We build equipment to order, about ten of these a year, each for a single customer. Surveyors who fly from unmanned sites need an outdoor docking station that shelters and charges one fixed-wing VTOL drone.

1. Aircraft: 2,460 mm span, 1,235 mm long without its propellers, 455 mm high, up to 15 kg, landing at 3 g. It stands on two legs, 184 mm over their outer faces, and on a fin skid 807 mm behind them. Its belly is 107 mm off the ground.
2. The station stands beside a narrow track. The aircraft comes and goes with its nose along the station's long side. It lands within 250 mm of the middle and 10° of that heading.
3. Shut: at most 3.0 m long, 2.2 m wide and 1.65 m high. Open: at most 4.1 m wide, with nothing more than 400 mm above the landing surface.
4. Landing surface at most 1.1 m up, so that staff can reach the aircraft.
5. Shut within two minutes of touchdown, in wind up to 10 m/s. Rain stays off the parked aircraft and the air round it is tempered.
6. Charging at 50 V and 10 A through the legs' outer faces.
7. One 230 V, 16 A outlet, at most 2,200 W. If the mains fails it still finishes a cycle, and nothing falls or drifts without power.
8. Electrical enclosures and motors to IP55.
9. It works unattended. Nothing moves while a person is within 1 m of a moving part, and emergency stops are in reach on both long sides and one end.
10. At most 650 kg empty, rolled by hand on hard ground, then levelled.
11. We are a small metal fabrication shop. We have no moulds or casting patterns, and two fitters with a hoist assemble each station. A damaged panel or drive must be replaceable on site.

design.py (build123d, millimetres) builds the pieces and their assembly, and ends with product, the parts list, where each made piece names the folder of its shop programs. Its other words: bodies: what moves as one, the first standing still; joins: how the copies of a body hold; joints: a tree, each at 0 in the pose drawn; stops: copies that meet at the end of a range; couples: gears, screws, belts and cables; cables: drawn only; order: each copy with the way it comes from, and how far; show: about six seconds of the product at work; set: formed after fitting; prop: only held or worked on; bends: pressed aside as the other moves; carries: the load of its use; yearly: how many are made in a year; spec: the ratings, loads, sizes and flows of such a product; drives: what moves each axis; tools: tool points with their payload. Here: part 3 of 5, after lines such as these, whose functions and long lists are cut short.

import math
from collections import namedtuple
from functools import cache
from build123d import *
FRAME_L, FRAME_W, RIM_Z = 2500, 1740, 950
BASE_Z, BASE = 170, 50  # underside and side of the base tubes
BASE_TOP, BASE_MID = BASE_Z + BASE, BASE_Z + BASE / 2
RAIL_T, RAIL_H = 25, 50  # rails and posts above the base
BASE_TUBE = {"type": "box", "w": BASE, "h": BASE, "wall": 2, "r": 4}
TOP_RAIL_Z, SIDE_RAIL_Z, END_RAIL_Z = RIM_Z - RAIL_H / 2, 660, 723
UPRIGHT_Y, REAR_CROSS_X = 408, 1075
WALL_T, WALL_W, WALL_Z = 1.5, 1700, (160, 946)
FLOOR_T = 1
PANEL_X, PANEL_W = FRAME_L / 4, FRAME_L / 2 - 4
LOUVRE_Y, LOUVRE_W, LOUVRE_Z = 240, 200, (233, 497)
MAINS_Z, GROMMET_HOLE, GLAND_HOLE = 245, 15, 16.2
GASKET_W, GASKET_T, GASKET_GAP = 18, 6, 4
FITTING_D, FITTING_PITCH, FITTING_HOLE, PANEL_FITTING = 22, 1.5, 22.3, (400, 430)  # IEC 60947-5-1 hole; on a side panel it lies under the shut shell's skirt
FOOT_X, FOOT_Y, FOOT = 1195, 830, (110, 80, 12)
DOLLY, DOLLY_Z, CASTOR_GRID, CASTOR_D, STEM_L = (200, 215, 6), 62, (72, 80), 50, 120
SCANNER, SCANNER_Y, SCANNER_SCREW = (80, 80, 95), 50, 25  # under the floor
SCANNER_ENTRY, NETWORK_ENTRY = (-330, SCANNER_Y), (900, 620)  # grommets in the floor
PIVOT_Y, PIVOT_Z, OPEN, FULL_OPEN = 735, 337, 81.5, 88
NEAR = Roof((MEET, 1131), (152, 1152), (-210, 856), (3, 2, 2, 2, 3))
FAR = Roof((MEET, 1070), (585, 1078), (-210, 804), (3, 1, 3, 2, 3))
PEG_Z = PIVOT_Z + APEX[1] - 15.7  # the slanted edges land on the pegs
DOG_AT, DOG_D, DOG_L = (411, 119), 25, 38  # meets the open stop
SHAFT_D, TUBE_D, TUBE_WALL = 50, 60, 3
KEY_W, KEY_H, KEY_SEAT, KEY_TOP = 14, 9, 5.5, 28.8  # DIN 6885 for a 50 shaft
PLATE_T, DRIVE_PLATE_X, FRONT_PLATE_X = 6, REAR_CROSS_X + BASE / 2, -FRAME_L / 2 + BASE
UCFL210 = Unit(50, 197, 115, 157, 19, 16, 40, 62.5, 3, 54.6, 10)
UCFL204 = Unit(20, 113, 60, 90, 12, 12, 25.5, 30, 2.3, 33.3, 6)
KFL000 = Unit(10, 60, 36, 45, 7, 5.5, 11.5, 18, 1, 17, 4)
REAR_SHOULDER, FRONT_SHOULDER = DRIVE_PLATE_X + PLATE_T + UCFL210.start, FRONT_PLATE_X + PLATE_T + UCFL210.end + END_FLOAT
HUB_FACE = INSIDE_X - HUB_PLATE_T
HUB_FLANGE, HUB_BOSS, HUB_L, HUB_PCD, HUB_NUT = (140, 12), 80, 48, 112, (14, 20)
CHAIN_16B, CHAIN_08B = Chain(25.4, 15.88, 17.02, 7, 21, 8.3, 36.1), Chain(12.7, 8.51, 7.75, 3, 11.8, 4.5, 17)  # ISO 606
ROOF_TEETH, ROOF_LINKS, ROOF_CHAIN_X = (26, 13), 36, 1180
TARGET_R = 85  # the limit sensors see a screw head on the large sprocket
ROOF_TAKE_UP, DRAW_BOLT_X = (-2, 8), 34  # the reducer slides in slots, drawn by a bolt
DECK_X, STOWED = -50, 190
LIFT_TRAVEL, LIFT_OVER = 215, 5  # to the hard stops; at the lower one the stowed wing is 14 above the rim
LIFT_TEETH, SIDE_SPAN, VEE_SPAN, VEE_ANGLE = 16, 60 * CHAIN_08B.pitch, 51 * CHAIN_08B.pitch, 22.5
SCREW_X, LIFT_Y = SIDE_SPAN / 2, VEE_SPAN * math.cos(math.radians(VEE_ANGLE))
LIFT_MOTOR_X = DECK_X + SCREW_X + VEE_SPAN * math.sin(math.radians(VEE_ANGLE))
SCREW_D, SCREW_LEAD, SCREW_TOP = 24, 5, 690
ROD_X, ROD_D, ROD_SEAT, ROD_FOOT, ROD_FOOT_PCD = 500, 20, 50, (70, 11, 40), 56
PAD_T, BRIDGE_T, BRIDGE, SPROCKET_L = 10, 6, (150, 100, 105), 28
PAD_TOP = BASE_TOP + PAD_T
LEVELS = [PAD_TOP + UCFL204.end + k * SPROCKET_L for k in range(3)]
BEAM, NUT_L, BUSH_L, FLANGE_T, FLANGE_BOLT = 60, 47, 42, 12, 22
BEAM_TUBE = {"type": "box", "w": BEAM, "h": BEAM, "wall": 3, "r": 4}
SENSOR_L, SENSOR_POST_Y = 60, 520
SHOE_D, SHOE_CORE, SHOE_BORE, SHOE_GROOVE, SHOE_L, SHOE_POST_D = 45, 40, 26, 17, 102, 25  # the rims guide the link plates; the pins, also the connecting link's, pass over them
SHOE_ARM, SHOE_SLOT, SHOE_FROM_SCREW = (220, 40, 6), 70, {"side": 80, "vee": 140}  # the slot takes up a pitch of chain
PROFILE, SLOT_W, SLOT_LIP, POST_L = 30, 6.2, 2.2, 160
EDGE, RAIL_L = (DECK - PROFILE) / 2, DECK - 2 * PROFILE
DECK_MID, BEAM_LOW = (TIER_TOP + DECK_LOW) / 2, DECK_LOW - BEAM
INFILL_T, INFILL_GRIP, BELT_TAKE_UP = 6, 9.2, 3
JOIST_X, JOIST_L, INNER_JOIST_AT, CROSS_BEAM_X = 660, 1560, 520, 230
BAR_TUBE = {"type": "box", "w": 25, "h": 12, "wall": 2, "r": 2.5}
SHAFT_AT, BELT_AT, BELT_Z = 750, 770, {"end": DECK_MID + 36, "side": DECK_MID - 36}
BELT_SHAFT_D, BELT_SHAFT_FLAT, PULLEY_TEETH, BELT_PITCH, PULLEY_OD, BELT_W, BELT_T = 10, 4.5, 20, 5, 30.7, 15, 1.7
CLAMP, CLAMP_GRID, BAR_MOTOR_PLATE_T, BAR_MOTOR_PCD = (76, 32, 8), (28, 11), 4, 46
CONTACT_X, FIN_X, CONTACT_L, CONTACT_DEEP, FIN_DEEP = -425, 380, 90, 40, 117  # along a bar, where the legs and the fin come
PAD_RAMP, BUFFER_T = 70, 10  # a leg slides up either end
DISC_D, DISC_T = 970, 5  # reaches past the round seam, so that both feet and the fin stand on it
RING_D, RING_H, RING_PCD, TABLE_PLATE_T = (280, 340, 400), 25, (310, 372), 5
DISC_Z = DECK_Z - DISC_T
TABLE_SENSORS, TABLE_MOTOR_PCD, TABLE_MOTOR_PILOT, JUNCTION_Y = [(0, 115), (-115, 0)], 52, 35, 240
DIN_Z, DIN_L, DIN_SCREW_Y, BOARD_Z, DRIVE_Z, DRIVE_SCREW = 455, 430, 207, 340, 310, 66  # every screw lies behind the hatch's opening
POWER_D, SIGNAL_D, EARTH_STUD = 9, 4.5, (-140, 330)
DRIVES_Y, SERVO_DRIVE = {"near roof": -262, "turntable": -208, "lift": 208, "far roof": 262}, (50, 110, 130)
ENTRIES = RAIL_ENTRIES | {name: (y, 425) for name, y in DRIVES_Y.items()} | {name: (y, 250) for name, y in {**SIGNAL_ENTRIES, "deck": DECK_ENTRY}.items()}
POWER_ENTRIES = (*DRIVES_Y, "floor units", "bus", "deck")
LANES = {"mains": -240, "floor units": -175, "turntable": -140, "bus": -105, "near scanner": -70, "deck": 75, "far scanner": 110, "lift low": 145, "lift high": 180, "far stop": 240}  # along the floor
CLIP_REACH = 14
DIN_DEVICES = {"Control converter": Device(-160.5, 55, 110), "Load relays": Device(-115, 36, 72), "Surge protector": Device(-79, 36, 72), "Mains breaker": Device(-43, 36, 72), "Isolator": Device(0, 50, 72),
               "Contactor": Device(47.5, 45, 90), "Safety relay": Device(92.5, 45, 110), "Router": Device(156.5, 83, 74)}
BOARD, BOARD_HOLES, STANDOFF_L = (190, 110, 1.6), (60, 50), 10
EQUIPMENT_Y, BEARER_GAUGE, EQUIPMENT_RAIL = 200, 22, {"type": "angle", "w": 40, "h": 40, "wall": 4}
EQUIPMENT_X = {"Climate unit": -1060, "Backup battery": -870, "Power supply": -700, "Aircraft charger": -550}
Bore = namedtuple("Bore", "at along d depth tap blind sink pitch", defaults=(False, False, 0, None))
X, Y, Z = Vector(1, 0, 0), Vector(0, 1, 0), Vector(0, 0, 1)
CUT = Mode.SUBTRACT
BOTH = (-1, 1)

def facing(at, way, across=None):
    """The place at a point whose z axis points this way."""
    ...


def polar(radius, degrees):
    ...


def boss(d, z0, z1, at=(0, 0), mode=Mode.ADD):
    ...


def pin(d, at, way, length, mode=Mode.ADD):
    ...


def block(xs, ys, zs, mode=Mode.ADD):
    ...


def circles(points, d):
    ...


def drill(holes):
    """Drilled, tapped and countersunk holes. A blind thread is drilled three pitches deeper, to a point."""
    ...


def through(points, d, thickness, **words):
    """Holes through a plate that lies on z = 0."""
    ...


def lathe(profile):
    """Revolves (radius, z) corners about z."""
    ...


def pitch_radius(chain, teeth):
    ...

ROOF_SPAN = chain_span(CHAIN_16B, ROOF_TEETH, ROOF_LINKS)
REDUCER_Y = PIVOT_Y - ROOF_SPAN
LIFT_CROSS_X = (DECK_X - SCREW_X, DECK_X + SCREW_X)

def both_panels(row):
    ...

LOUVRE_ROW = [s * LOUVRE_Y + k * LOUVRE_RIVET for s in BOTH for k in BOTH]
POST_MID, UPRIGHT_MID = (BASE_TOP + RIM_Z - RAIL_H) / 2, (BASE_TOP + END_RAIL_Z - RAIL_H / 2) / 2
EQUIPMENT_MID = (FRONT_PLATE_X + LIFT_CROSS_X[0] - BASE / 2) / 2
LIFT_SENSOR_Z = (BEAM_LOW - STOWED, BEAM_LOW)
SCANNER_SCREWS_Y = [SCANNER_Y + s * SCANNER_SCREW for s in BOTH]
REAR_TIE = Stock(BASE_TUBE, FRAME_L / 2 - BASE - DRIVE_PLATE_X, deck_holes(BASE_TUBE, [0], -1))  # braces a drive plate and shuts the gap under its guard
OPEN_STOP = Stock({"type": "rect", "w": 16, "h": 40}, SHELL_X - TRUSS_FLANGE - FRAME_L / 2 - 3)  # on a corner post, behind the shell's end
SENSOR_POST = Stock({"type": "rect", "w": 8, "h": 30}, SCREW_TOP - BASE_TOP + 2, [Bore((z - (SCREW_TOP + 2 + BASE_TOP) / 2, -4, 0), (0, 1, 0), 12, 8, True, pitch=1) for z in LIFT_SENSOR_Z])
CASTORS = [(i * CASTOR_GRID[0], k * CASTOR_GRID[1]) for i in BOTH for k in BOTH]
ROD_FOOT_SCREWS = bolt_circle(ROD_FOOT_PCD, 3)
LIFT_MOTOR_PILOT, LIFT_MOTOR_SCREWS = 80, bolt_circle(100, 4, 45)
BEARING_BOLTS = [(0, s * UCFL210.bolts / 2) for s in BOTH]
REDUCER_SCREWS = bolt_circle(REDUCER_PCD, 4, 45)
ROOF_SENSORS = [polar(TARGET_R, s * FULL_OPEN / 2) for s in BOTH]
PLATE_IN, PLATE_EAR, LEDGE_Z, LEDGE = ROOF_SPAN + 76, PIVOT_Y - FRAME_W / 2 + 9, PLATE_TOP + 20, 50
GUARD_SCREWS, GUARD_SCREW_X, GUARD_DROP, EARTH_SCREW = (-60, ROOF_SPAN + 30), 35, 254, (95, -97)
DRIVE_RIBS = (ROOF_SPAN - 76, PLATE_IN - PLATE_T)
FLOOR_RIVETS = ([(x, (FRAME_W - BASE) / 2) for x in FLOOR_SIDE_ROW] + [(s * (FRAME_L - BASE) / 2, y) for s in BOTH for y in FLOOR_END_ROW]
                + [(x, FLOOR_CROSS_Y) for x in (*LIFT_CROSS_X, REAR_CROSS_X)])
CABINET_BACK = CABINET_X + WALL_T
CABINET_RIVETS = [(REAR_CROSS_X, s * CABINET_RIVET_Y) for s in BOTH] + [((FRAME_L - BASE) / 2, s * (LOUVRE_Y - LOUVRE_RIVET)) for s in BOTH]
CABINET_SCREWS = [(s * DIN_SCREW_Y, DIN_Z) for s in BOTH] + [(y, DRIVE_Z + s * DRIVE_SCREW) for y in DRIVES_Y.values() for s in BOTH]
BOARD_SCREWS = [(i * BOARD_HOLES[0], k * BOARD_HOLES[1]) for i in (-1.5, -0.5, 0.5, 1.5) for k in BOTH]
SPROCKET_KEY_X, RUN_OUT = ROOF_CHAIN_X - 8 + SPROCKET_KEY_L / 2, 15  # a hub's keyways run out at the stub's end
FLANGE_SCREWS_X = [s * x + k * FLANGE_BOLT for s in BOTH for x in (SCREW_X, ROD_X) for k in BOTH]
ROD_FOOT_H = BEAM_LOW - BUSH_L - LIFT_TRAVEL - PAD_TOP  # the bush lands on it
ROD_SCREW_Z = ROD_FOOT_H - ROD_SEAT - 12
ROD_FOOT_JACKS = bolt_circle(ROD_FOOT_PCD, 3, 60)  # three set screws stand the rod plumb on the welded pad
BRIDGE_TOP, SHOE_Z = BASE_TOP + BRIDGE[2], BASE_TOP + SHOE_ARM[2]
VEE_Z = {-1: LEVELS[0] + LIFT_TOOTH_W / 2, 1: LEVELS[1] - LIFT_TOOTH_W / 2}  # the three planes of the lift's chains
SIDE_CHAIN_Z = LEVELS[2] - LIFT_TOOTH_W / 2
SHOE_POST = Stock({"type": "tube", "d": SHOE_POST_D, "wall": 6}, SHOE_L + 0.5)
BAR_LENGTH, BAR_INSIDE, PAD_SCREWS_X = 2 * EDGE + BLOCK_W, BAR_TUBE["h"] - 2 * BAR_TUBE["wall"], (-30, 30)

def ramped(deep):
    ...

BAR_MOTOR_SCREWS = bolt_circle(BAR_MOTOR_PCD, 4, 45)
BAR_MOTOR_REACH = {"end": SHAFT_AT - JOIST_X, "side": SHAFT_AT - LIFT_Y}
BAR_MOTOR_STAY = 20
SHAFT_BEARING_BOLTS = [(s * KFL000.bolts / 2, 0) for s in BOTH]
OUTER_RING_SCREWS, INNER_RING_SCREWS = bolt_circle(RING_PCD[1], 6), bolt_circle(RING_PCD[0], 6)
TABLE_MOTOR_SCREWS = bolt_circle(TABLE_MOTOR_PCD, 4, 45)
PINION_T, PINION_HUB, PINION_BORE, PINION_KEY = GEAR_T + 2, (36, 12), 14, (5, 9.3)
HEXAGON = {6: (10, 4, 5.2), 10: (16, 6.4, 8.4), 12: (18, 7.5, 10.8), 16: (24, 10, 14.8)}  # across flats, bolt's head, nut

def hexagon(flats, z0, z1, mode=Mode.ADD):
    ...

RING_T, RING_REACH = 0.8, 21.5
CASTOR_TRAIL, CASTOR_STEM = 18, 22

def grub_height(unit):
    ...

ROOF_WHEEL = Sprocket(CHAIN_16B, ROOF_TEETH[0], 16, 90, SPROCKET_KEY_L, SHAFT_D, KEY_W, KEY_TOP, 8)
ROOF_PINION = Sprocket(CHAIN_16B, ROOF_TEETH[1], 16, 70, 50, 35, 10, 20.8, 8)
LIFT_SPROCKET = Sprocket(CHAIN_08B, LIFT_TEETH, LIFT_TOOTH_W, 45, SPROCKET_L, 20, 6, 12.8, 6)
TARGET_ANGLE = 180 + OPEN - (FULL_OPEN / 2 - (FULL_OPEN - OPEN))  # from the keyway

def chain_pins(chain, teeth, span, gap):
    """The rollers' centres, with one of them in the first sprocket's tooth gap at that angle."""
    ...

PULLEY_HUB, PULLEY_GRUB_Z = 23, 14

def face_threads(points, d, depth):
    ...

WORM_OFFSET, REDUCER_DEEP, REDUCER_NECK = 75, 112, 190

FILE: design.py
LARGE_SERVO_L, SMALL_SERVO_L, SOCKET = 180, 120, (44, 48)  # the socket: out from the axis, back from the end


def make_servo(length):  # 60 frame with brake and encoder, face on z = 0
    with BuildPart() as motor:
        with BuildSketch():
            RectangleRounded(60, 60, 8)
        extrude(amount=length - 30)
        boss(56, length - 30, length)
        block((30, SOCKET[0]), (-11, 11), (length - SOCKET[1] - 14, length - SOCKET[1] + 14))  # keyed socket
    return motor.part


def make_keyed_shaft(d, z0, z1, key, key_top, seat):  # a gear motor's output with its key on +x
    with BuildPart() as shaft:
        boss(d - 0.02, z0, z1)
        chamfer(shaft.edges().filter_by(GeomType.CIRCLE).sort_by(Axis.Z)[-1], 1)
        block((0, key_top - 0.3), (0.01 - key / 2, key / 2 - 0.01), (z1 - seat + 2, z1 - 2))
    return shaft.part


LIFT_GEAR_FLANGE, LIFT_GEAR_L = 10, 90
TABLE_GEAR_HOLES, TABLE_GEAR_L = face_threads(TABLE_MOTOR_SCREWS, 5, 10), 70


def make_lift_gear():  # planetary, with a square flange on z = 0
    with BuildPart() as case:
        with BuildSketch():
            RectangleRounded(90, 90, 8)
            circles(LIFT_MOTOR_SCREWS, 6.6)
        extrude(amount=-LIFT_GEAR_FLANGE)
        boss(LIFT_MOTOR_PILOT, -LIFT_GEAR_L, 3)
        boss(LIFT_SPROCKET.bore + 0.1, -30, 3, mode=CUT)
    return case.part


def make_turntable_gear():  # planetary, face on z = 0
    with BuildPart() as case:
        boss(62, -TABLE_GEAR_L, 0)
        boss(TABLE_MOTOR_PILOT, 0, 3)
        boss(PINION_BORE + 0.1, -30, 3, mode=CUT)
        drill(TABLE_GEAR_HOLES)
    return case.part


BAR_GEAR_HOLES, BAR_GEAR_DEEP, BAR_WORM_OFFSET, BAR_MOTOR_L = face_threads(BAR_MOTOR_SCREWS, 5, 10), 45, 25, 108
BAR_SLEEVE_HOLES = [Bore((10, 0, -BAR_GEAR_DEEP - 6), (-1, 0, 0), 4, 6.5, True)]


def make_bar_gear_motor():  # face on z = 0, motor toward -x
    with BuildPart() as case:
        boss(64, -BAR_GEAR_DEEP, 0)
        block((-34, 20), (0, BAR_WORM_OFFSET + 17), (-BAR_GEAR_DEEP + 2, -2))
        pin(42, (-34, BAR_WORM_OFFSET, -BAR_GEAR_DEEP / 2 - 4), -X, BAR_MOTOR_L)
        boss(20.1, -BAR_GEAR_DEEP, 0, mode=CUT)
        drill(BAR_GEAR_HOLES)
    return case.part


def make_bar_gear_sleeve():  # its hollow output
    with BuildPart() as sleeve:
        boss(20, -BAR_GEAR_DEEP - 12, -1)
        boss(BELT_SHAFT_D, -BAR_GEAR_DEEP - 12, -1, mode=CUT)
        drill(BAR_SLEEVE_HOLES)
    return sleeve.part


def make_lead_screw():  # Tr24x5, self-locking, with a keyed journal, drawn at its height and without its helix
    with BuildPart() as screw:
        boss(UCFL204.bore, PAD_TOP + 3, LEVELS[2])
        boss(SCREW_D, LEVELS[2], SCREW_TOP)
        chamfer(screw.edges().filter_by(GeomType.CIRCLE).sort_by(Axis.Z)[-1], 2)
        block((0, LIFT_SPROCKET.key_top - 0.3), (-LIFT_SPROCKET.key / 2, LIFT_SPROCKET.key / 2), (LEVELS[0] + 2, LEVELS[2] - 2))
    return screw.part


FLANGE_HOLES = face_threads([(s * FLANGE_BOLT, 0) for s in BOTH], 6, FLANGE_T)


def make_flanged_sleeve(bore, d, length):  # a lead screw's nut or a guide bush, flange under z = 0
    with BuildPart() as sleeve:
        with BuildSketch():
            SlotOverall(2 * FLANGE_BOLT + 16, d + 2)
        extrude(amount=-FLANGE_T)
        boss(d, -length, 0)
        boss(bore, -length, 0, mode=CUT)
        drill(FLANGE_HOLES)
    return sleeve.part


ROD_L = LIFT_OVER + BUSH_L + LIFT_TRAVEL + ROD_SEAT
ROD_HOLES = face_threads([(0, 0)], 8, 20) + [Bore((0, 0, -ROD_L), (0, 0, 1), 8, 20, True)]


def make_guide_rod():
    with BuildPart() as rod:
        boss(ROD_D, -ROD_L, 0)
        chamfer(rod.edges().filter_by(GeomType.CIRCLE), 1)
        drill(ROD_HOLES)
    return rod.part


def make_v_ring():  # VA-50, 9 wide when free, pressed against the wall by the hub
    with BuildPart() as seal:
        gap = HUB_FACE - HUB_L - FRAME_L / 2 - WALL_T
        free = 0.97 * SHAFT_D / 2  # stretched onto the shaft
        lathe([(free, gap), (free, 2.5), (30, -0.5), (31, -0.5), (27.5, 3), (30, 3.5), (30, gap)])
    return seal.part


OUTER_RING_HOLES = [Bore((x, y, 0), (0, 0, 1), 6, 16, True) for x, y in OUTER_RING_SCREWS]
INNER_RING_HOLES = [Bore((x, y, RING_H + 2), (0, 0, -1), 8, 18, True) for x, y in INNER_RING_SCREWS]


def make_slewing_outer_ring():
    with BuildPart() as ring:
        boss(RING_D[2], 0, RING_H)
        boss(RING_D[1] + 0.2, 0, RING_H, mode=CUT)
        drill(OUTER_RING_HOLES)
    return ring.part


def make_slewing_inner_ring():
    with BuildPart() as ring:
        boss(RING_D[1], 2, RING_H + 2)
        boss(RING_D[0], 2, RING_H + 2, mode=CUT)
        drill(INNER_RING_HOLES)
    return ring.part


def make_barrel_sensor():  # M12 x 1, sensing face on z = 0
    with BuildPart() as sensor:
        boss(12, -SENSOR_L, 0)
        chamfer(sensor.edges().filter_by(GeomType.CIRCLE), 0.8)
    return sensor.part


LOCK_NUT_HOLES = through([(0, 0)], 12, 4, tap=True, pitch=1)


def make_sensor_lock_nut():
    with BuildPart() as nut:
        hexagon(17, 0, 4)
        drill(LOCK_NUT_HOLES)
    return nut.part


HOME_SENSOR_HOLES = [Bore((s * 11, 0, 0), (0, 0, 1), 4, 8, True) for s in BOTH]


def make_home_sensor():  # flat, its back on z = 0
    with BuildPart() as sensor:
        block((-17, 17), (-7, 7), (0, 12))
        drill(HOME_SENSOR_HOLES)
    return sensor.part


CONTACT_HOLES = [Bore((x, 0, BUFFER_T / 2), (0, 1, 0), 4, 8, True) for x in PAD_SCREWS_X]


def make_charging_contact():  # a sprung, plated strip in an acetal body with ramps; its back on y = 0
    with BuildPart() as pad:
        with BuildSketch():
            Polygon(*ramped(CONTACT_DEEP), align=None)
        extrude(amount=BUFFER_T)
        drill(CONTACT_HOLES)
    return pad.part


def make_glide_pad():
    with BuildPart() as pad:
        with BuildSketch():
            SlotOverall(80, BAR_TUBE["w"] - 4)
        extrude(amount=2.5)
    return pad.part


def make_eared_case(wide, long, high, ears, hole):  # a sealed unit on z = 0 with a fixing ear at each end of y
    with BuildPart() as case:
        with BuildSketch():
            RectangleRounded(wide, long, 5)
        extrude(amount=high)
        block((-min(wide / 2 - 5, 30), min(wide / 2 - 5, 30)), (-ears - 1.5 * hole, ears + 1.5 * hole), (0, 3))
        drill(through([(0, s * ears) for s in BOTH], hole, 3))
    return case.part


def make_climate_unit():  # its two air spigots stand behind the louvres
    with BuildPart() as unit:
        add(make_eared_case(140, 330, 60, EQUIPMENT_Y, 6.6))
        block((-70, 70), (-165, 165), (60, 280))
        block((-130, -20), (-LOUVRE_Y - 95, LOUVRE_Y + 95), (65, 280))
        for side in BOTH:
            pin(180, (-130, side * LOUVRE_Y, 172), -X, 50)
            pin(172, (-180, side * LOUVRE_Y, 172), X, 30, CUT)
    return unit.part


FITTING_THREAD, FITTING_L, HANDLE_BORE = 16, 45, 6.4

def fitting(front, length=FITTING_L):
    """A unit for a 22 hole, seated on z = 0: (radius, z) corners of what stands outside, and a barrel that ends in its socket."""
    r = FITTING_D / 2
    lathe([(0, -length), *[(r - 1.5, -length), (r - 1.5, -FITTING_THREAD)] * (length > FITTING_THREAD), (r, -FITTING_THREAD), (r, 0), *front])


def make_stop_button():
    with BuildPart() as button:
        fitting([(15, 0), (15, 11), (12, 11), (12, 20), (20, 22), (20, 32), (14, 37), (0, 39)])
    return button.part


def make_sounder():
    with BuildPart() as sounder:
        fitting([(15, 0), (15, 12), (12, 15), (0, 15)])
    return sounder.part


def make_antenna():
    with BuildPart() as antenna:
        fitting([(24, 0), (24, 18), (18, 27), (0, 29)], FITTING_THREAD)
    return antenna.part


def make_isolator_handle():  # takes a padlock, and holds the hatch shut unless it is off
    with BuildPart() as handle:
        fitting([(32, 0), (32, 10), (28, 14), (0, 14)], FITTING_THREAD)
        block((-6, 6), (-27, 27), (14, 32))
        boss(HANDLE_BORE, -FITTING_THREAD, 0, mode=CUT)
    return handle.part


PANEL_NUT_HOLES = through([(0, 0)], FITTING_D, 6, tap=True, pitch=FITTING_PITCH)


def make_panel_nut():
    with BuildPart() as nut:
        hexagon(27, 0, 6)
        drill(PANEL_NUT_HOLES)
    return nut.part


SCANNER_HOLES = [Bore((0, s * SCANNER_SCREW, 0), (0, 0, 1), 5, 12, True) for s in BOTH]


def make_safety_scanner():  # its base on z = 0; hung under the floor, it looks out 100 above the ground, below the shells
    long, wide, high = SCANNER
    with BuildPart() as scanner:
        with BuildSketch():
            RectangleRounded(long, wide, 8)
        extrude(amount=high - 45)
        lathe([(0, high - 45), (30, high - 45), (36, high - 8), (36, high), (0, high)])
        drill(SCANNER_HOLES)
    return scanner.part


def make_din_rail():  # EN 60715, 35 x 7.5
    with BuildPart() as rail:
        with BuildSketch(Plane.YZ):
            Polygon((-13.5, 0), (13.5, 0), (13.5, 6.5), (17.5, 6.5), (17.5, 7.5), (12.5, 7.5), (12.5, 1), (-12.5, 1), (-12.5, 7.5), (-17.5, 7.5), (-17.5, 6.5), (-13.5, 6.5), align=None)
        extrude(amount=DIN_L / 2, both=True)
        drill(through([(s * DIN_SCREW_Y, 0) for s in BOTH], 4.5, 1))
    return rail.part


def make_din_device(name):  # clips over the rail's edges
    _, wide, deep = DIN_DEVICES[name]
    with BuildPart() as device:
        block((-wide / 2, wide / 2), (-45, 45), (4, deep - 18))
        block((-wide / 2, wide / 2), (-22.5, 22.5), (deep - 18, deep))
        block((-wide / 2, wide / 2), (-17.5, 17.5), (6.5, 7.5), CUT)
        block((-wide / 2, wide / 2), (-17, 17), (4, 6.5), CUT)
        if name == "Isolator":
            boss(HANDLE_BORE - 0.4, deep, FRAME_L / 2 - CABINET_BACK + WALL_T)  # its shaft, to the handle on the hatch
    return device.part


# ================================================================ the aircraft on the deck
FUSELAGE = [(-775, 44, 1110, 1152), (-745, 96, 1088, 1170), (-680, 146, 1070, 1188), (-580, 180, 1060, 1200), (-440, 192, 1057, 1207), (-280, 188, 1060, 1207),
            (-140, 164, 1076, 1204), (-20, 116, 1112, 1200), (100, 76, 1136, 1198), (260, 68, 1140, 1198), (380, 60, 1142, 1196), (430, 44, 1148, 1190)]  # x, width, bottom, top
WING = [(0, -380, 280, 1182), (400, -378, 278, 1182), (800, -350, 226, 1182), (1100, -322, 178, 1183), (1180, -290, 130, 1185), (1230, -215, 50, 1190)]  # y, leading edge, chord, z
TAIL = [(0, 205, 195), (250, 228, 172), (420, 252, 146), (470, 290, 105), (495, 345, 48)]  # along the panel, leading edge, chord
TAIL_Z, TAIL_ANGLE, BOOM_Y, BOOM_Z, ROTORS_X, LEG_X = 1180, 27, 358, 1140, (-660, 125), -475
GROUND_Z = DISC_Z + DISC_T


def aerofoil(plane, chord, thickness=0.11):
    upper = [(chord * x, chord * thickness * y) for x, y in ((1, 0.02), (0.7, 0.36), (0.3, 0.6), (0.06, 0.36), (0, 0), (0.06, -0.26), (0.3, -0.4), (0.7, -0.22), (1, -0.02))]
    points = [plane.from_local_coords(p) for p in upper]
    return Wire([Edge.make_spline(points), Edge.make_line(points[-1], points[0])])


@cache
def make_airframe():
    with BuildPart() as frame:
        add(Solid.make_loft([Wire([Edge.make_ellipse(w / 2, (z1 - z0) / 2, Plane(origin=(x, 0, (z0 + z1) / 2), x_dir=Y, z_dir=X))]) for x, w, z0, z1 in FUSELAGE]))
        span = [(-y, *rest) for y, *rest in reversed(WING[1:])] + WING[1:]
        add(Solid.make_loft([aerofoil(Plane(origin=(x, y, z), x_dir=X, z_dir=-Y), chord) for y, x, chord, z in span], ruled=True))
        for side in BOTH:
            out = Vector(0, side * math.cos(math.radians(TAIL_ANGLE)), math.sin(math.radians(TAIL_ANGLE)))
            add(Solid.make_loft([aerofoil(Plane(origin=Vector(x, side * 6, TAIL_Z) + out * s, x_dir=X, z_dir=out * -side), chord, 0.08) for s, x, chord in TAIL], ruled=True))
            with BuildSketch(Plane.XZ.offset(side * BOOM_Y)):
                Polygon((-410, BOOM_Z - 14), (-85, BOOM_Z - 14), (-85, BOOM_Z + 14), (-160, 1182), (-345, 1182), (-410, BOOM_Z + 14), align=None)  # pylon
            extrude(amount=14, both=True)
        add(Solid.make_loft([aerofoil(Plane(origin=(x, 0, z), x_dir=X, z_dir=Z), chord, 0.09) for z, x, chord in ((GROUND_Z + 6, 262, 140), (1160, 205, 190))]))  # ventral fin
    return frame.part


def propeller(at, along, across, length):
    for side in BOTH:
        sections = [Wire([Edge.make_ellipse(w / 2, 2, Plane(origin=at + along * side * s * length / 2, x_dir=across, z_dir=along * side))]) for s, w in ((0.04, 16), (0.35, 38), (0.7, 28), (1, 8))]
        add(Solid.make_loft(sections))


def make_aircraft_rigging():  # booms, propellers, legs, aerials
    with BuildPart() as rigging:
        for side in BOTH:
            for x, root in zip(ROTORS_X, (-410, -85)):
                way = X * math.copysign(1, x - root)
                pin(22, (root, side * BOOM_Y, BOOM_Z), way, abs(x - root) - 32)
                boss(40, BOOM_Z - 52, BOOM_Z - 34, (x, side * BOOM_Y))
                propeller(Vector(x, side * BOOM_Y, BOOM_Z - 46), X, Y, 440)
            with BuildSketch(Plane.YZ.offset(LEG_X - 20)):
                with BuildLine():
                    ThreePointArc((side * 40, 1075), (side * 76, 1030), (side * 90, GROUND_Z + 4))
                    ThreePointArc((side * 84, GROUND_Z + 4), (side * 70, 1028), (side * 34, 1072))
                    Line((side * 90, GROUND_Z + 4), (side * 84, GROUND_Z + 4))
                    Line((side * 34, 1072), (side * 40, 1075))
                make_face()
            extrude(amount=40, dir=X)
            pin(5, (-440, side * 115, 1160), X, 90)  # pitot tube and its strut
            block((-362, -350), (side * 113, side * 117), (1160, 1180))
            block((LEG_X - 30, LEG_X + 30), (side * 80, side * 92), (GROUND_Z, GROUND_Z + 6))
        block((262, 402), (-5, 5), (GROUND_Z, GROUND_Z + 6))  # tail skid
        pin(40, (FUSELAGE[0][0], 0, 1131), -X, 3)
        boss(26, 1195, 1244, (0, 0))
        boss(70, 1192, 1208, (-85, 0))
        block((-310, -175), (-48, 48), (1190, 1208))
        pin(30, (FUSELAGE[-1][0], 0, 1169), X, 26)
        propeller(Vector(FUSELAGE[-1][0] + 16, 0, 1169), Vector(0, *polar(1, 30)), Vector(0, *polar(1, 120)), 330)
        add(make_airframe(), mode=CUT)
    return rigging.part


def make_aircraft_motor():
    with BuildPart() as motor:
        boss(64, -34, 14)
        chamfer(motor.edges().filter_by(GeomType.CIRCLE), 2.5)
    return motor.part


# ================================================================ where each copy stands, and the order in which it comes
stands, bodies, joins, joints, stops, couples, drives, order = {}, {"frame": []}, [], [], [], [], [], []
TURNED_OVER, ON_END = Rot(180, 0, 0), Rot(0, -90, 0)
SIDES, ENDS = (0, 180), (-90, 90)  # near and far; front and rear


def fit(name, place, body="frame"):
    stands.setdefault(name, []).append(place)
    copy = f"{name}-{len(stands[name])}"
    bodies.setdefault(body, []).append(copy)
    return copy


def copies(name, piece):
    return [place * piece for place in stands[name]]


def point(place, *local):
    return (place * Pos(*local)).position if local else place.position


def way_of(place, local=Z):
    return point(place, *local) - place.position


def listed(vector, digits=4):
    return [round(v, digits) + 0.0 for v in vector]


def put(steps, parts, way=Z, travel=100, then=None):
    """A step of the order; `then` is a second move on the way out."""
    move = {"from": listed(way), "travel": travel} if then is None else {"path": [listed(Vector(way) * travel), listed(then)]}
    steps.append({"put": [parts] if isinstance(parts, str) else list(parts), **move})
    return parts


def put_group(steps, name, inner, *move):
    steps.append({"group": name, "steps": inner})
    put(steps, "@" + name, *move)


def fasten(steps, name, places, body="frame", travel=None, then=None):
    """Screws, nuts and rivets come along their own z axis; a step takes all that point the same way."""
    travel = travel or (float(name.rpartition("x")[2]) + 6 if "screw M" in name or "bolt M" in name else 24)
    ways, fitted = {}, []
    for place in places:
        fitted.append(fit(name, place, body))
        ways.setdefault(tuple(listed(way_of(place))), []).append(fitted[-1])
    for way, parts in ways.items():
        put(steps, parts, way, travel, then)
    return fitted


def spots(place, points, z=0, turn=Location()):
    return [place * Pos(x, y, z) * turn for x, y in points]


def set_screw(steps, place, d, length, radius, z, body):
    """A set screw in a hub's +x side, with its tip at that radius; it goes in with threadlocker."""
    fasten(steps, f"Set screw M{d}x{length}", [place * facing((radius + length, 0, z), X)], body)


def join(kind, *pairs):
    joins.extend([a, b, kind] for a, b in pairs)


def hinge(name, on, place, **words):
    joints.append({"name": name, "type": "hinge", "on": on, "moves": name, "at": listed(place.position), "axis": listed(way_of(place)), **words})


def half_of(turn):
    return (FRAME_W if turn in SIDES else FRAME_L) / 2


def in_wall(turn, along, depth, z):
    """A place in one of the four walls, so far in from the frame's outer face; its -y side looks out."""
    return Rot(0, 0, turn) * Pos(along, depth - half_of(turn), z)


def wall_face(turn):
    return in_wall(turn, 0, 0, 0) * facing((0, 0, 0), -Y, X)


def pivot_plate(x, side):
    """The place of a plate that lies across a pivot from x rearward, with its own x axis inward."""
    return facing((x + PLATE_T * (side > 0), side * PIVOT_Y, PIVOT_Z), X * -side, Y * -side)


CORNERS = [(i, side) for i in BOTH for side in BOTH]


def lift_corner(i, side):
    return Pos(DECK_X + i * SCREW_X, side * LIFT_Y) * Rot(0, 0, 90 - 90 * i)


SHOE_OFFSET = pitch_radius(CHAIN_08B, LIFT_TEETH) + (CHAIN_08B.height + SHOE_CORE) / 2


def shoe_places(i, side):
    """A chain shoe and its arm: at a front screw on the side chain, at a rear one on the vee chain; each touches the outer run."""
    if i < 0:
        shoe = lift_corner(i, side).position + Vector(SHOE_FROM_SCREW["side"], side * SHOE_OFFSET)
        return Pos(shoe), Location(shoe, (0, 0, side * 135)) * Pos(-SHOE_SLOT, 0)
    shoe = point(Location(lift_corner(i, side).position, (0, 0, side * (VEE_ANGLE - 90))), SHOE_FROM_SCREW["vee"], side * SHOE_OFFSET, 0)
    return Pos(shoe), Location(shoe, (0, 0, 180))


open_stops = {}


def weld_frame():  # MIG fillets, in a jig that pins the tubes by their rivet holes; each joint is welded to all that it touches
    def weld(name, place, onto, way=Z, travel=60):
        copy = put(order, fit(name, place), way, travel)
        join("weld", *[(copy, other) for other in onto])
        return copy

    near, far = sides = put(order, [fit("Base side rail", in_wall(turn, 0, BASE / 2, BASE_MID)) for turn in SIDES])
    front, rear = ends = [weld("Base end rail", in_wall(turn, 0, BASE / 2, BASE_MID), sides) for turn in ENDS]
    crosses = [weld("Cross member", Location((x, 0, BASE_MID), (0, 0, 90)), sides) for x in (*LIFT_CROSS_X, REAR_CROSS_X)]
    spine = weld("Spine", Pos((LIFT_CROSS_X[1] + REAR_CROSS_X) / 2, 0, BASE_MID), crosses[1:])
    ties = {}
    for side in BOTH:
        ties[side] = weld("Rear tie", Pos(DRIVE_PLATE_X + REAR_TIE.length / 2, side * (PIVOT_Y - PLATE_IN - BASE / 2), BASE_MID), (crosses[2], rear))
        weld("Equipment bearer", Pos(EQUIPMENT_MID, side * EQUIPMENT_Y + BEARER_GAUGE, BASE_TOP) * TURNED_OVER, (front, crosses[0]))
    for i, side in CORNERS:
        weld("Foot plate", Pos(i * FOOT_X, side * FOOT_Y, BASE_Z - FOOT[2]), (sides[side > 0], ends[i > 0]), -Z)
        weld("Lift pad", lift_corner(i, side) * Pos(0, 0, BASE_TOP), [crosses[i > 0]])
        weld("Shoe arm", shoe_places(i, side)[1] * Pos(0, 0, BASE_TOP), [crosses[i > 0]])
    weld("Motor bridge", Pos(LIFT_MOTOR_X, 0, BASE_TOP + BRIDGE[2] - BRIDGE_T), [spine])
    weld("Sensor post", Pos(LIFT_CROSS_X[0], SENSOR_POST_Y, BASE_TOP + SENSOR_POST.length / 2) * ON_END, crosses[:1])
    for side, name in zip(BOTH, ("Near", "Far")):
        plate = weld(f"{name} drive plate", pivot_plate(DRIVE_PLATE_X, side), crosses[2:])
        for at, onto in zip(DRIVE_RIBS, ([plate], [plate, ties[side]])):
            weld("Drive rib", facing((DRIVE_PLATE_X + PLATE_T, side * (PIVOT_Y - at - PLATE_T / 2) + PLATE_T / 2, PIVOT_Z), -Y, X), onto, X, 45)
        weld("Front bearing plate", pivot_plate(FRONT_PLATE_X, side), [front])
    posts, tops = {}, []
    for turn, base in zip(SIDES, sides):
        row = [weld("Frame post", in_wall(turn, x, RAIL_T / 2, POST_MID) * ON_END, [base]) for x in both_panels([s * (PANEL_X - RAIL_H / 2) for s in BOTH])]
        for x, pair in zip(both_panels([0]), (row[:2], row[2:])):
            weld("Mid side rail", in_wall(turn, x, RAIL_T / 2, SIDE_RAIL_Z), pair, travel=300)
        posts[turn] = row
        reach, rise = polar(math.hypot(*DOG_AT), math.degrees(math.atan2(DOG_AT[1], DOG_AT[0])) + FULL_OPEN)
        for end, post in zip(BOTH, (row[0], row[-1])):
            place = Rot(0, 0, turn) * Pos(end * (FRAME_L + OPEN_STOP.length) / 2, reach - PIVOT_Y - (DOG_D + OPEN_STOP.section["w"]) / 2, PIVOT_Z + rise)
            open_stops[turn, end] = weld("Open stop", place, [post], way_of(place, X * end))
    for turn, base, k in zip(ENDS, ends, (0, -1)):
        uprights = [weld("Upright", in_wall(turn, s * UPRIGHT_Y, RAIL_T / 2, UPRIGHT_MID) * ON_END, [base]) for s in BOTH]
        rail = weld("Mid end rail", in_wall(turn, 0, RAIL_T / 2, END_RAIL_Z), uprights + [posts[0][k], posts[180][-1 - k]], travel=240)
        weld("Peg sleeve", in_wall(turn, 0, RAIL_T / 2, PEG_Z) * Rot(0, 0, 90), [rail], way_of(wall_face(turn)))
    tops = [weld("Top side rail", in_wall(turn, 0, RAIL_T / 2, TOP_RAIL_Z), posts[turn]) for turn in SIDES]
    for turn in ENDS:
        weld("Top end rail", in_wall(turn, 0, RAIL_T / 2, TOP_RAIL_Z), tops)


def stand_on_dollies():
    put(order, [fit("Floor pan", place) for place in (Pos(0, 0, BASE_Z) * TURNED_OVER, Pos(0, 0, BASE_Z - FLOOR_T))], -Z, 30)
    fasten(order, "Rivet 3", [facing((x, side * y, BASE_Z - FLOOR_T), -Z) for x, y in FLOOR_RIVETS for side in BOTH])
    nut, top = HEXAGON[12][2], DOLLY_Z + DOLLY[2]
    for number, (i, side) in enumerate(CORNERS, 1):
        foot, steps = Pos(i * FOOT_X, side * FOOT_Y), []
        put(steps, fit("Dolly plate", foot * Pos(0, 0, DOLLY_Z)))
        for fork in spots(foot, CASTORS, DOLLY_Z):
            put(steps, [fit("Castor fork", fork), fit("Castor wheel", fork * facing((CASTOR_TRAIL, 0, CASTOR_D / 2 - DOLLY_Z), Y))], -Z, 30)
        fasten(steps, "Lock nut M10", spots(foot, CASTORS, top))
        put(steps, fit("Levelling stem", foot * Pos(0, 0, BASE_Z - 0.5)), Z, 40)
        fasten(steps, "Nut M12", [foot * Pos(0, 0, DOLLY_Z) * TURNED_OVER, foot * Pos(0, 0, top)], travel=110)
        fasten(steps, "Nut M12", [foot * Pos(0, 0, BASE_Z - FOOT[2] - nut)], travel=30)
        put_group(order, f"dolly {number}", steps, -Z, 16)


def bearing(steps, name, unit, place, body, frame="frame", turn=0, travel=60):
    """A flange unit; its set screw follows once the shaft is in."""
    put(steps, [fit(f"{name} housing", place, frame), fit(f"{name} insert", place * Rot(0, 0, turn), body)], way_of(place), travel)
    return place * Rot(0, 0, turn)


def lock_insert(steps, unit, place, body):
    set_screw(steps, place, unit.grub, unit.grub, unit.bore / 2, grub_height(unit), body)


def fit_sprocket(steps, name, sprocket, place, body, way, travel):
    copy = put(steps, fit(name, place, body), way, travel)
    set_screw(steps, place, sprocket.grub, 16 if sprocket.grub == 8 else 10, sprocket.key_top - 0.3, (sprocket.length + sprocket.width) / 2, body)
    return copy


def thread_round(steps, name, place, body="frame"):
    """A chain that a connecting link closes, or an open belt."""
    steps.append({"put": [fit(name, place, body)], "in_place": "threaded"})
    return steps[-1]["put"][0]


Half = namedtuple("Half", "name body roof side place")
HALVES = [Half(name, f"{name.lower()} roof", roof, side, Pos(0, side * PIVOT_Y, PIVOT_Z) * Rot(0, 0, 90 + 90 * side) * Rot(OPEN, 0, 0)) for name, roof, side in (("Near", NEAR, -1), ("Far", FAR, 1))]
ROOF_GAP = 180 + OPEN  # the keyways' angle from inward
ROOF_OUTPUT_END = ROOF_CHAIN_X - ROOF_PINION.width / 2 + ROOF_PINION.length - DRIVE_PLATE_X
servos, sensors = {}, {}


def on_axle(half, x, end):
    """A place on a shell's pivot at the product's x, with z toward that end and x toward the keyways."""
    return half.place * facing((-half.side * x, 0, 0), X * (-half.side * end), -Y)


def fit_sensor(steps, name, place, seat, body="frame"):
    """A barrel sensor screwed into a plate, and its lock nut on that seat."""
    sensors[name] = place
    put(steps, fit("Aircraft sensor" if name == "aircraft" else "Barrel sensor", place, body), way_of(seat), SENSOR_L + 10)
    fasten(steps, "Sensor lock nut", [seat], body, SENSOR_L)


def fit_keys(half, name, x, end):
    for turn in SIDES:
        place = on_axle(half, x, end) * Rot(0, 0, turn) * facing((SHAFT_D / 2 - KEY_SEAT, 0, 0), X, Z)
        put(order, fit(name, place, half.body), way_of(place), 12)


def bolt_roof_bearing(half, x):
    place = facing((x + PLATE_T, half.side * PIVOT_Y, PIVOT_Z), X, Z)
    insert = bearing(order, "Roof bearing", UCFL210, place, half.body, turn=90 * half.side, travel=60 if x < 0 else 220)
    bolts = [(x, y) for y, x in BEARING_BOLTS]
    fasten(order, "Hexagon bolt M16x45", spots(place, bolts, UCFL210.flange))
    fasten(order, "Lock nut M16", spots(place, bolts, -PLATE_T, TURNED_OVER), travel=26)
    return insert


def build_roof_drive(half):
    side, body, motor, steps = half.side, half.body, f"{half.body} motor", []
    front = bolt_roof_bearing(half, FRONT_PLATE_X)
    tube = put(steps, fit("Torque tube", half.place * Pos(-side * (REAR_SHOULDER + FRONT_SHOULDER) / 2, 0, 0), body))
    for name, x, end in (("Front stub", FRONT_SHOULDER, -1), ("Drive stub", REAR_SHOULDER, 1)):
        join("weld", (put(steps, fit(name, on_axle(half, x, end), body), X * end, 50), tube))
    put_group(order, f"{body} shaft", steps, X, FRAME_L + 100)
    for insert in (front, bolt_roof_bearing(half, DRIVE_PLATE_X)):
        lock_insert(order, UCFL210, insert, body)
    for name, (a, b) in zip(("shut", "open"), ROOF_SENSORS):
        fit_sensor(order, f"{half.name.lower()} {name}", *[facing((x, side * (PIVOT_Y - a), PIVOT_Z + b), X) for x in (ROOF_CHAIN_X - 19, DRIVE_PLATE_X + PLATE_T)])

    chain = facing((ROOF_CHAIN_X, side * PIVOT_Y, PIVOT_Z), X * -side, Y * -side)
    seated = min(chain_pins(CHAIN_16B, ROOF_TEETH, ROOF_SPAN, ROOF_GAP), key=lambda p: -p.X) - X * ROOF_SPAN
    reducer = facing((DRIVE_PLATE_X, side * REDUCER_Y, PIVOT_Z), X, Z)
    output = facing(reducer.position, X, way_of(chain, seated.normalized()))
    servos[body] = reducer * facing((REDUCER_NECK, WORM_OFFSET, -REDUCER_DEEP / 2), X, -Z)
    unit = put(order, [fit("Roof reducer", reducer), fit("Roof servo", servos[body]), fit("Roof reducer output", output, motor)], -X, 140)
    fasten(order, "Cap screw M10x20", spots(reducer, REDUCER_SCREWS, PLATE_T))
    fasten(order, "Hexagon bolt M10x45", [facing((DRIVE_PLATE_X + DRAW_BOLT_X, side * (PIVOT_Y - PLATE_IN), PIVOT_Z), Y * -side)])
    pinion = fit_sprocket(order, "Roof pinion", ROOF_PINION, output * Pos(0, 0, ROOF_OUTPUT_END - ROOF_PINION.length), motor, X, 60)

    fit_keys(half, "Sprocket key", SPROCKET_KEY_X, 1)
    wheel, steps = on_axle(half, ROOF_CHAIN_X - ROOF_WHEEL.width / 2, 1), []
    sprocket = put(steps, fit("Roof sprocket", wheel, body))
    fasten(steps, "Cap screw M8x12", spots(wheel, [polar(TARGET_R, side * TARGET_ANGLE)], 0, TURNED_OVER), body)
    put_group(order, f"{body} sprocket", steps, X, 160)
    set_screw(order, wheel, 8, 16, KEY_TOP - 0.3, (ROOF_WHEEL.length + ROOF_WHEEL.width) / 2, body)
    hinge(body, "frame", half.place * facing((0, 0, 0), X), range=[-OPEN, FULL_OPEN - OPEN], after={"turntable": 90, "lift": -STOWED})
    hinge(motor, "frame", facing(reducer.position, X * -side))
    couples.append({"follows": motor, "drive": body, "between": [pinion, sprocket], "belt": thread_round(order, "Roof chain", chain)})
    guard = Pos(DRIVE_PLATE_X, side * PIVOT_Y, PIVOT_Z + LEDGE_Z)
    order.append({"put": [fit(f"{half.name} chain guard", guard)], "path": [[0, 0, 140], [0, -side * 17, 0], [0, 0, 72], [-22.5, 0, 0], [0, 0, 500]]})
    fasten(order, "Button screw M5x8", spots(guard, [(GUARD_SCREW_X, -side * y) for y in GUARD_SCREWS], WALL_T))
    drives.append({"joint": body, "by": [unit[0], unit[2]], "rated": 800, "peak": 1100, "speed": 5, "brake": True})


LIFT_OUTPUT_END = BRIDGE_TOP - LEVELS[0] - LIFT_SPROCKET.width + SPROCKET_L


def chain_wheel(steps, place, z, hub, body, way, travel):
    """A lift sprocket with its teeth about z and its hub up (1) or down (-1)."""
    return fit_sprocket(steps, "Lift sprocket", LIFT_SPROCKET, place * facing((0, 0, z - hub * LIFT_SPROCKET.width / 2), Z * hub, X), body, way, travel)


def build_lift():
    motor = facing((LIFT_MOTOR_X, 0, BRIDGE_TOP), -Z, X)
    servos["lift"] = motor * facing((0, 0, -LIFT_GEAR_L), -Z, X)
    unit = [fit("Lift gear", motor), fit("Lift servo", servos["lift"]), fit("Lift gear output", motor, "lift motor")]
    steps, pinions, wheels, nuts = [], {}, {}, {}
    put(steps, unit)
    for side in (1, -1):
        pinions[side] = chain_wheel(steps, Pos(LIFT_MOTOR_X, 0), VEE_Z[side], side, "lift motor", -Z, 80)
    put_group(order, "lift motor", steps, Z, 100)
    fasten(order, "Cap screw M6x16", spots(motor, LIFT_MOTOR_SCREWS, -LIFT_GEAR_FLANGE, TURNED_OVER))
    hinge("lift motor", "frame", Pos(motor.position))
    for i, side in CORNERS:
        body, axis, steps = f"{'near' if side < 0 else 'far'} {'front' if i < 0 else 'rear'} screw", Pos(DECK_X + i * SCREW_X, side * LIFT_Y), []
        seat = axis * Location((0, 0, PAD_TOP), (0, 0, 90))
        insert = bearing(order, "Lift bearing", UCFL204, seat, body, turn=90 * i)
        fasten(order, "Hexagon bolt M10x25", spots(seat, [(s * UCFL204.bolts / 2, 0) for s in BOTH], UCFL204.flange))
        screw = put(steps, fit("Lead screw", axis, body))
        wheels[i, side] = body, chain_wheel(steps, axis, SIDE_CHAIN_Z, -1, body, -Z, 100)
        if i > 0:
            wheels[side] = chain_wheel(steps, axis, VEE_Z[side], -side, body, -Z, 70)
        else:
            put(steps, fit("Sprocket spacer", axis * Pos(0, 0, sum(LEVELS[:2]) / 2) * ON_END, body), -Z, 70)
        put_group(order, body, steps, Z, 40)
        lock_insert(order, UCFL204, insert, body)
        hinge(body, "frame", seat)
        nuts[i, side] = screw, put(order, fit("Lead nut", axis * Pos(0, 0, BEAM_LOW), "lift"), Z, 80)

        rod, steps = lift_corner(i, side) * Pos(ROD_X - SCREW_X, 0), []
        foot = put(steps, fit("Rod foot", rod * Pos(0, 0, PAD_TOP)))
        join("press", (put(steps, fit("Guide rod", rod * Pos(0, 0, BEAM_LOW + LIFT_OVER)), Z, 60), foot))
        fasten(steps, "Cap screw M8x25", [rod * Pos(0, 0, PAD_TOP + ROD_SCREW_Z) * TURNED_OVER], travel=ROD_FOOT_H)
        fasten(steps, "Set screw M6x10", spots(rod, ROD_FOOT_JACKS, PAD_TOP + 10))
        put_group(order, f"{body} guide", steps, Z, 30)
        fasten(order, "Cap screw M6x20", spots(rod, ROD_FOOT_SCREWS, PAD_TOP + ROD_FOOT[1]))
        bush = put(order, fit("Guide bush", rod * Pos(0, 0, BEAM_LOW), "lift"), Z, 55)
        washer = put(order, fit("Stop washer", rod * Pos(0, 0, BEAM_LOW + LIFT_OVER)), Z, 10)
        fasten(order, "Cap screw M8x16", [rod * Pos(0, 0, BEAM_LOW + LIFT_OVER + 2)])

        shoe = shoe_places(i, side)[0] * Pos(0, 0, SHOE_Z)
        put(order, fit("Shoe post", shoe * Pos(0, 0, SHOE_POST.length / 2) * ON_END), Z, 20)
        put(order, fit("Chain shoe", shoe), Z, SHOE_L + 10)
        put(order, fit("Shoe washer", shoe * Pos(0, 0, SHOE_POST.length)), Z, 10)
        fasten(order, "Hexagon bolt M12x130", [shoe * Pos(0, 0, SHOE_POST.length + 3)])
        fasten(order, "Nut M12", [shoe * Pos(0, 0, -SHOE_ARM[2]) * TURNED_OVER], travel=22, then=Y * -side * 60)
    stops.extend([{"joint": "lift", "at": LIFT_OVER, "between": [bush, washer]}, {"joint": "lift", "at": -LIFT_TRAVEL, "between": [bush, foot]}])

    couples.append({"follows": wheels[1, -1][0], "drive": "lift", "ratio": -360 / SCREW_LEAD, "between": list(nuts[1, -1]), "unit": True})
    for side in BOTH:
        rear, front = wheels[1, side], wheels[-1, side]
        vee = thread_round(order, "Vee chain", Location((LIFT_MOTOR_X, 0, VEE_Z[side]), (0, 0, side * (90 + VEE_ANGLE))))
        pair = [("lift motor", pinions[side]), (rear[0], wheels[side])][::-side]
        couples.append({"follows": pair[0][0], "drive": pair[1][0], "between": [pair[0][1], pair[1][1]], "belt": vee})
        couples.append({"follows": front[0], "drive": rear[0], "between": [front[1], rear[1]], "belt": thread_round(order, "Side chain", Pos(LIFT_CROSS_X[0], side * LIFT_Y, SIDE_CHAIN_Z))})
    for name, z in zip(("lift low", "lift high"), LIFT_SENSOR_Z):  # the beam's lower edge switches them, stowed and at the working height
        fit_sensor(order, name, facing((LIFT_CROSS_X[0], LIFT_Y - BEAM / 2 - 3, z), Y), facing((LIFT_CROSS_X[0], SENSOR_POST_Y - SENSOR_POST.section["w"] / 2, z), -Y))
    put(order, [fit("Lift beam", Pos(DECK_X, side * LIFT_Y, BEAM_LOW + BEAM / 2), "lift") for side in BOTH], Z, 300)
    fasten(order, "Cap screw M6x16", [Pos(DECK_X + x, side * LIFT_Y, BEAM_LOW + BEAM_TUBE["wall"]) for x in FLANGE_SCREWS_X for side in BOTH], "lift", BEAM + 20)
    joints.append({"name": "lift", "type": "slide", "on": "frame", "moves": "lift", "at": listed(point(rod, 0, 0, BEAM_LOW - BUSH_L / 2)), "axis": [0, 0, 1], "range": [-LIFT_TRAVEL, LIFT_OVER], "after": {"turntable": 90}})
    drives.append({"joint": "lift", "by": [unit[0], unit[2]], "rated": 2000, "peak": 4000, "speed": 20, "brake": True})


PANEL = facing((CABINET_BACK, 0, 0), X, Y)  # inside the cabinet's back: x is the product's y, y its z
LOUVRES = [wall_face(ENDS[0]) * Pos(s * LOUVRE_Y, BASE_TOP, -WALL_T) for s in BOTH]
SIDE_PANELS = {name: wall_face(turn) * Pos(x, 0) for name, turn, x in (("near stop", 0, PANEL_X), ("far stop", 180, PANEL_X), ("sounder", 180, -PANEL_X))}  # by what each carries
REAR_FACE = wall_face(ENDS[1])
HATCH_FACE = REAR_FACE * Pos(0, 0, WALL_T + GASKET_GAP)
SCANNERS = {name: Pos(LIFT_CROSS_X[0], side * SCANNER_Y, BASE_Z - FLOOR_T) * TURNED_OVER for name, side in zip(("near scanner", "far scanner"), BOTH)}
CLIPS = [(LIFT_CROSS_X[1], y) for y in LANES.values()] + [(LIFT_CROSS_X[0], LANES[name]) for name in ("mains", "far stop")]
fittings, lugs = {}, {}
CABINET_EARTH = PANEL * Location((*EARTH_STUD, 0), (0, 0, 180))
FRAME_EARTH = facing((DRIVE_PLATE_X, EARTH_SCREW[0] - PIVOT_Y, PIVOT_Z + EARTH_SCREW[1]), -X, Y)  # the coat is masked under it


def fit_gland(steps, place):
    put(steps, fit("Cable gland", place), way_of(place), 12)
    fasten(steps, "Gland nut", [place * Pos(0, 0, -WALL_T) * TURNED_OVER], travel=10)


def fit_fitting(steps, key, name, place, panel):
    """A unit in a 22 hole of a panel so thick, and its nut behind; a stop button has a yellow disc under it."""
    if name == "Stop button":
        put(steps, fit("Stop disc", place), way_of(place), 10)
        place, panel = place * Pos(0, 0, 1), panel + 1
    fittings[key] = place
    put(steps, fit(name, place), way_of(place), FITTING_L + 10)
    fasten(steps, "Panel nut", [place * Pos(0, 0, -panel) * TURNED_OVER], travel=FITTING_L + 10)


def fit_earth_screw(steps, key, face, at, panel):
    """An earth lug behind a cover, on a screw of its own; the coat is masked under it."""
    lugs[key] = face * Location((*at, 0), (180, 0, 90))
    fasten(steps, "Button screw M6x16", spots(face, [at], panel))
    put(steps, fit("Ring terminal", lugs[key]), way_of(lugs[key]), 20)
    fasten(steps, "Lock nut M6", [lugs[key] * Pos(0, 0, RING_T)])

def fit_electrics():
    put(order, fit("Ring terminal", FRAME_EARTH), -X, 170)
    fasten(order, "Cap screw M6x8", [FRAME_EARTH * Pos(0, 0, RING_T)], travel=170)
    for louvre in LOUVRES:
        put(order, fit("Louvre", louvre), -X, 60)
    fasten(order, "Rivet 3.5", [Pos((BASE - FRAME_L) / 2, y, BASE_TOP + WALL_T) for y in LOUVRE_ROW])
    fit_gland(order, LOUVRES[1] * Pos(0, MAINS_Z - BASE_TOP, 0) * TURNED_OVER)
    for name, x in EQUIPMENT_X.items():
        put(order, fit(name, Pos(x, 0, BASE_TOP)), *((X, 30, Z * 800) if name == "Climate unit" else (Z, 300)))
    fasten(order, "Cap screw M6x10", [Pos(x, s * EQUIPMENT_Y, BASE_TOP + 3) for x in EQUIPMENT_X.values() for s in BOTH])
    put(order, [fit("Safety scanner", place) for place in SCANNERS.values()], -Z, 30)
    fasten(order, "Cap screw M5x12", [Pos(LIFT_CROSS_X[0], side * y, BASE_Z + BASE_TUBE["wall"]) for y in SCANNER_SCREWS_Y for side in BOTH], travel=BASE + 16)
    entries = [(SCANNER_ENTRY[0], side * SCANNER_Y) for side in BOTH] + [(NETWORK_ENTRY[0], side * NETWORK_ENTRY[1]) for side in BOTH]
    put(order, [fit("Signal grommet", place) for place in spots(Location(), entries, BASE_Z - FLOOR_T)], Z, 10)
    put(order, [fit("Cable clip", place) for place in spots(Location(), CLIPS, BASE_TOP)], Z, 10)
    fasten(order, "Rivet 3.5", [Pos(x, y + CLIP_REACH, BASE_TOP + WALL_T) for x, y in CLIPS], travel=12)

    steps = []
    cabinet = put(steps, fit("Cabinet", PANEL * Pos(0, 0, -WALL_T)))
    # Standoffs and stud are clinched: pressed in until the sheet flows into their grooves
    join("press", *[(standoff, cabinet) for standoff in put(steps, [fit("Standoff", place) for place in spots(PANEL * Pos(0, BOARD_Z), BOARD_SCREWS, -WALL_T)], -X, 14)])
    join("press", (put(steps, fit("Earth stud", CABINET_EARTH * Pos(0, 0, -WALL_T)), -X, 20), cabinet))
    put(steps, fit("Ring terminal", CABINET_EARTH), X, 20)
    fasten(steps, "Lock nut M6", [CABINET_EARTH * Pos(0, 0, RING_T)])
    put(steps, [fit("Power grommet" if name in POWER_ENTRIES else "Signal grommet", PANEL * Pos(*at, -WALL_T)) for name, at in ENTRIES.items() if name != "mains"], X, 10)
    fit_gland(steps, PANEL * Pos(*ENTRIES["mains"], -WALL_T) * TURNED_OVER)
    put_group(order, "cabinet", steps, X, 220)
    fasten(order, "Rivet 3.5", [Pos(x, y, BASE_TOP + WALL_T) for x, y in CABINET_RIVETS])
    rail = put(order, fit("DIN rail", PANEL * Pos(0, DIN_Z)), X, 220)
    put(order, [fit("Servo drive", PANEL * Pos(y, DRIVE_Z)) for y in DRIVES_Y.values()], X, 220)
    fasten(order, "Tapping screw", spots(PANEL, CABINET_SCREWS[:2], 1) + spots(PANEL, CABINET_SCREWS[2:], 3))
    for name, device in DIN_DEVICES.items():
        join("snap", (put(order, fit(name, PANEL * Pos(device.y, DIN_Z)), X, 220), rail))
    board = PANEL * Pos(0, BOARD_Z, STANDOFF_L - WALL_T)
    put(order, fit("Controller board", board), X, 220)
    fasten(order, "Cap screw M3x8", spots(board, BOARD_SCREWS, BOARD[2]))


DECK_SIDES = {turn: Pos(DECK_X, 0) * Rot(0, 0, turn) for turn in (0, 90, 180, 270)}  # each with its rail at -y
Pair = namedtuple("Pair", "rails motor post")  # the sides that carry its belts, the side of its driven shaft, and that motor's post
PAIRS = {"side": Pair((90, 270), 180, -JOIST_X), "end": Pair((0, 180), 90, LIFT_Y)}
bar_motors, plate_stays = {}, []


def bar_body(pair, place):
    """The bar that a place at the deck's edge moves with, and which run of the belt takes it: the driven side's bar has the upper."""
    offset = place.position - X * DECK_X
    sign = 1 if (offset.X if pair == "end" else offset.Y) > 0 else -1
    return f"{pair} bars" if sign > 0 else f"second {pair} bar", sign


def slot_nuts(steps, places, travel, name="Slot nut", body="lift"):
    for place in places:
        put(steps, fit(name, place, body), way_of(place, X), travel)


def butt_screws(steps, place, length, ends=BOTH):
    """Screws in an extrusion's ends. Each head slides into the next profile's slot and clamps its lips to the end; the key comes through that profile's cross hole."""
    fasten(steps, "Button screw M6x16", [place * facing((end * (length / 2 + SLOT_LIP), 0, 0), X * end) for end in ends], "lift")


def infill_place(turn, hand):
    up = 1 if turn in PAIRS["end"].rails else -1
    return DECK_SIDES[turn] * facing((0, -EDGE, DECK_MID), Y * (-hand * up), X * hand), hand * up


def fit_shaft_plate(pair, axis, face, out):
    """A plate across a belt shaft, with its free face that way; it is screwed to an inner post once that stands."""
    plate_stays.append([axis * facing((face, BAR_MOTOR_REACH[pair], s * BAR_MOTOR_STAY), out, Z) for s in BOTH])
    return fit("Bar motor plate", axis * facing((face, 0, 0), -out, -Y), "lift")


def fit_steady(steps, pair, axis, end, body):
    """A second bearing inboard of a pulley, so that the belt's pull doesn't bow the shaft"""
    face, inner = end * (abs(PAIRS[pair].post) + PROFILE / 2 + BAR_MOTOR_PLATE_T), []
    seat = axis * facing((face, 0, 0), X * end, Z)
    put(inner, fit_shaft_plate(pair, axis, face, X * end))
    insert = bearing(inner, "Shaft bearing", KFL000, seat, body, "lift", -90 * end, 20)
    fasten(inner, "Button screw M6x20", spots(seat, SHAFT_BEARING_BOLTS, KFL000.flange), "lift")
    fasten(inner, "Lock nut M6", spots(seat, SHAFT_BEARING_BOLTS, -BAR_MOTOR_PLATE_T, TURNED_OVER), "lift")
    put_group(steps, f"{body} steady {end + 2}", inner, way_of(seat), EDGE - abs(face) + 20)
    lock_insert(steps, KFL000, insert, body)


def build_belt_shaft(steps, pair, turn):
    driven, inner = turn == PAIRS[pair].motor, []
    body, axis = f"{pair} {'drive' if driven else 'idler'} shaft", DECK_SIDES[turn] * Pos(0, -SHAFT_AT, BELT_Z[pair])
    put(inner, fit("Belt shaft", axis, body))
    if driven:
        face = PAIRS[pair].post + PROFILE / 2 + BAR_MOTOR_PLATE_T
        motor = bar_motors[pair] = axis * facing((face, 0, 0), -X, Z)
        unit = put(inner, [fit("Bar gear motor", motor, "lift"), fit("Bar gear sleeve", motor, body)], way_of(axis, X), EDGE - face + 10)
        put(inner, fit_shaft_plate(pair, axis, face, X), way_of(axis, -X), EDGE + face + 10)
        fasten(inner, "Cap screw M5x12", spots(motor, BAR_MOTOR_SCREWS, BAR_MOTOR_PLATE_T), "lift")
        set_screw(inner, motor, 4, 6, BELT_SHAFT_FLAT, -BAR_GEAR_DEEP - 6, body)
        # The board's bridges chop the motor's current at 1.1 A, which is the peak force
        drives.append({"joint": f"{pair} bars", "by": unit, "rated": 150, "peak": 200, "speed": 40})
    pulleys, seats = [], []
    for end in BOTH:
        if not (driven and end * PAIRS[pair].post > 0):  # at its own end the gear motor steadies the shaft
            fit_steady(inner, pair, axis, end, body)
        place, seat = axis * facing((end * BELT_AT, 0, 0), X * -end, Z), axis * facing((end * (EDGE - INFILL_T / 2), 0, 0), X * -end, Z)
        pulleys.append(put(inner, fit("Pulley", place, body), way_of(axis, X * end), 70))
        set_screw(inner, place, 4, 6, BELT_SHAFT_FLAT, PULLEY_GRUB_Z, body)
        lock_insert(inner, KFL000, bearing(inner, "Shaft bearing", KFL000, seat, body, "lift", 90 * end, -20), body)
        seats.append(seat)
    put_group(steps, body, inner, Z, 170)
    for seat in seats:
        ears = spots(seat, SHAFT_BEARING_BOLTS)
        path = [listed(way_of(seat) * 21), listed(way_of(axis, Y) * 120), listed(Z * 200)]
        steps.append({"put": [fit("Button screw M6x20", ear * Pos(0, 0, KFL000.flange), "lift") for ear in ears], "path": path})
        fasten(steps, "Lock nut M6", [ear * Pos(0, 0, -INFILL_T) * TURNED_OVER for ear in ears], "lift")
    hinge(body, "lift", facing(axis.position, Y if pair == "end" else -X))
    return body, pulleys
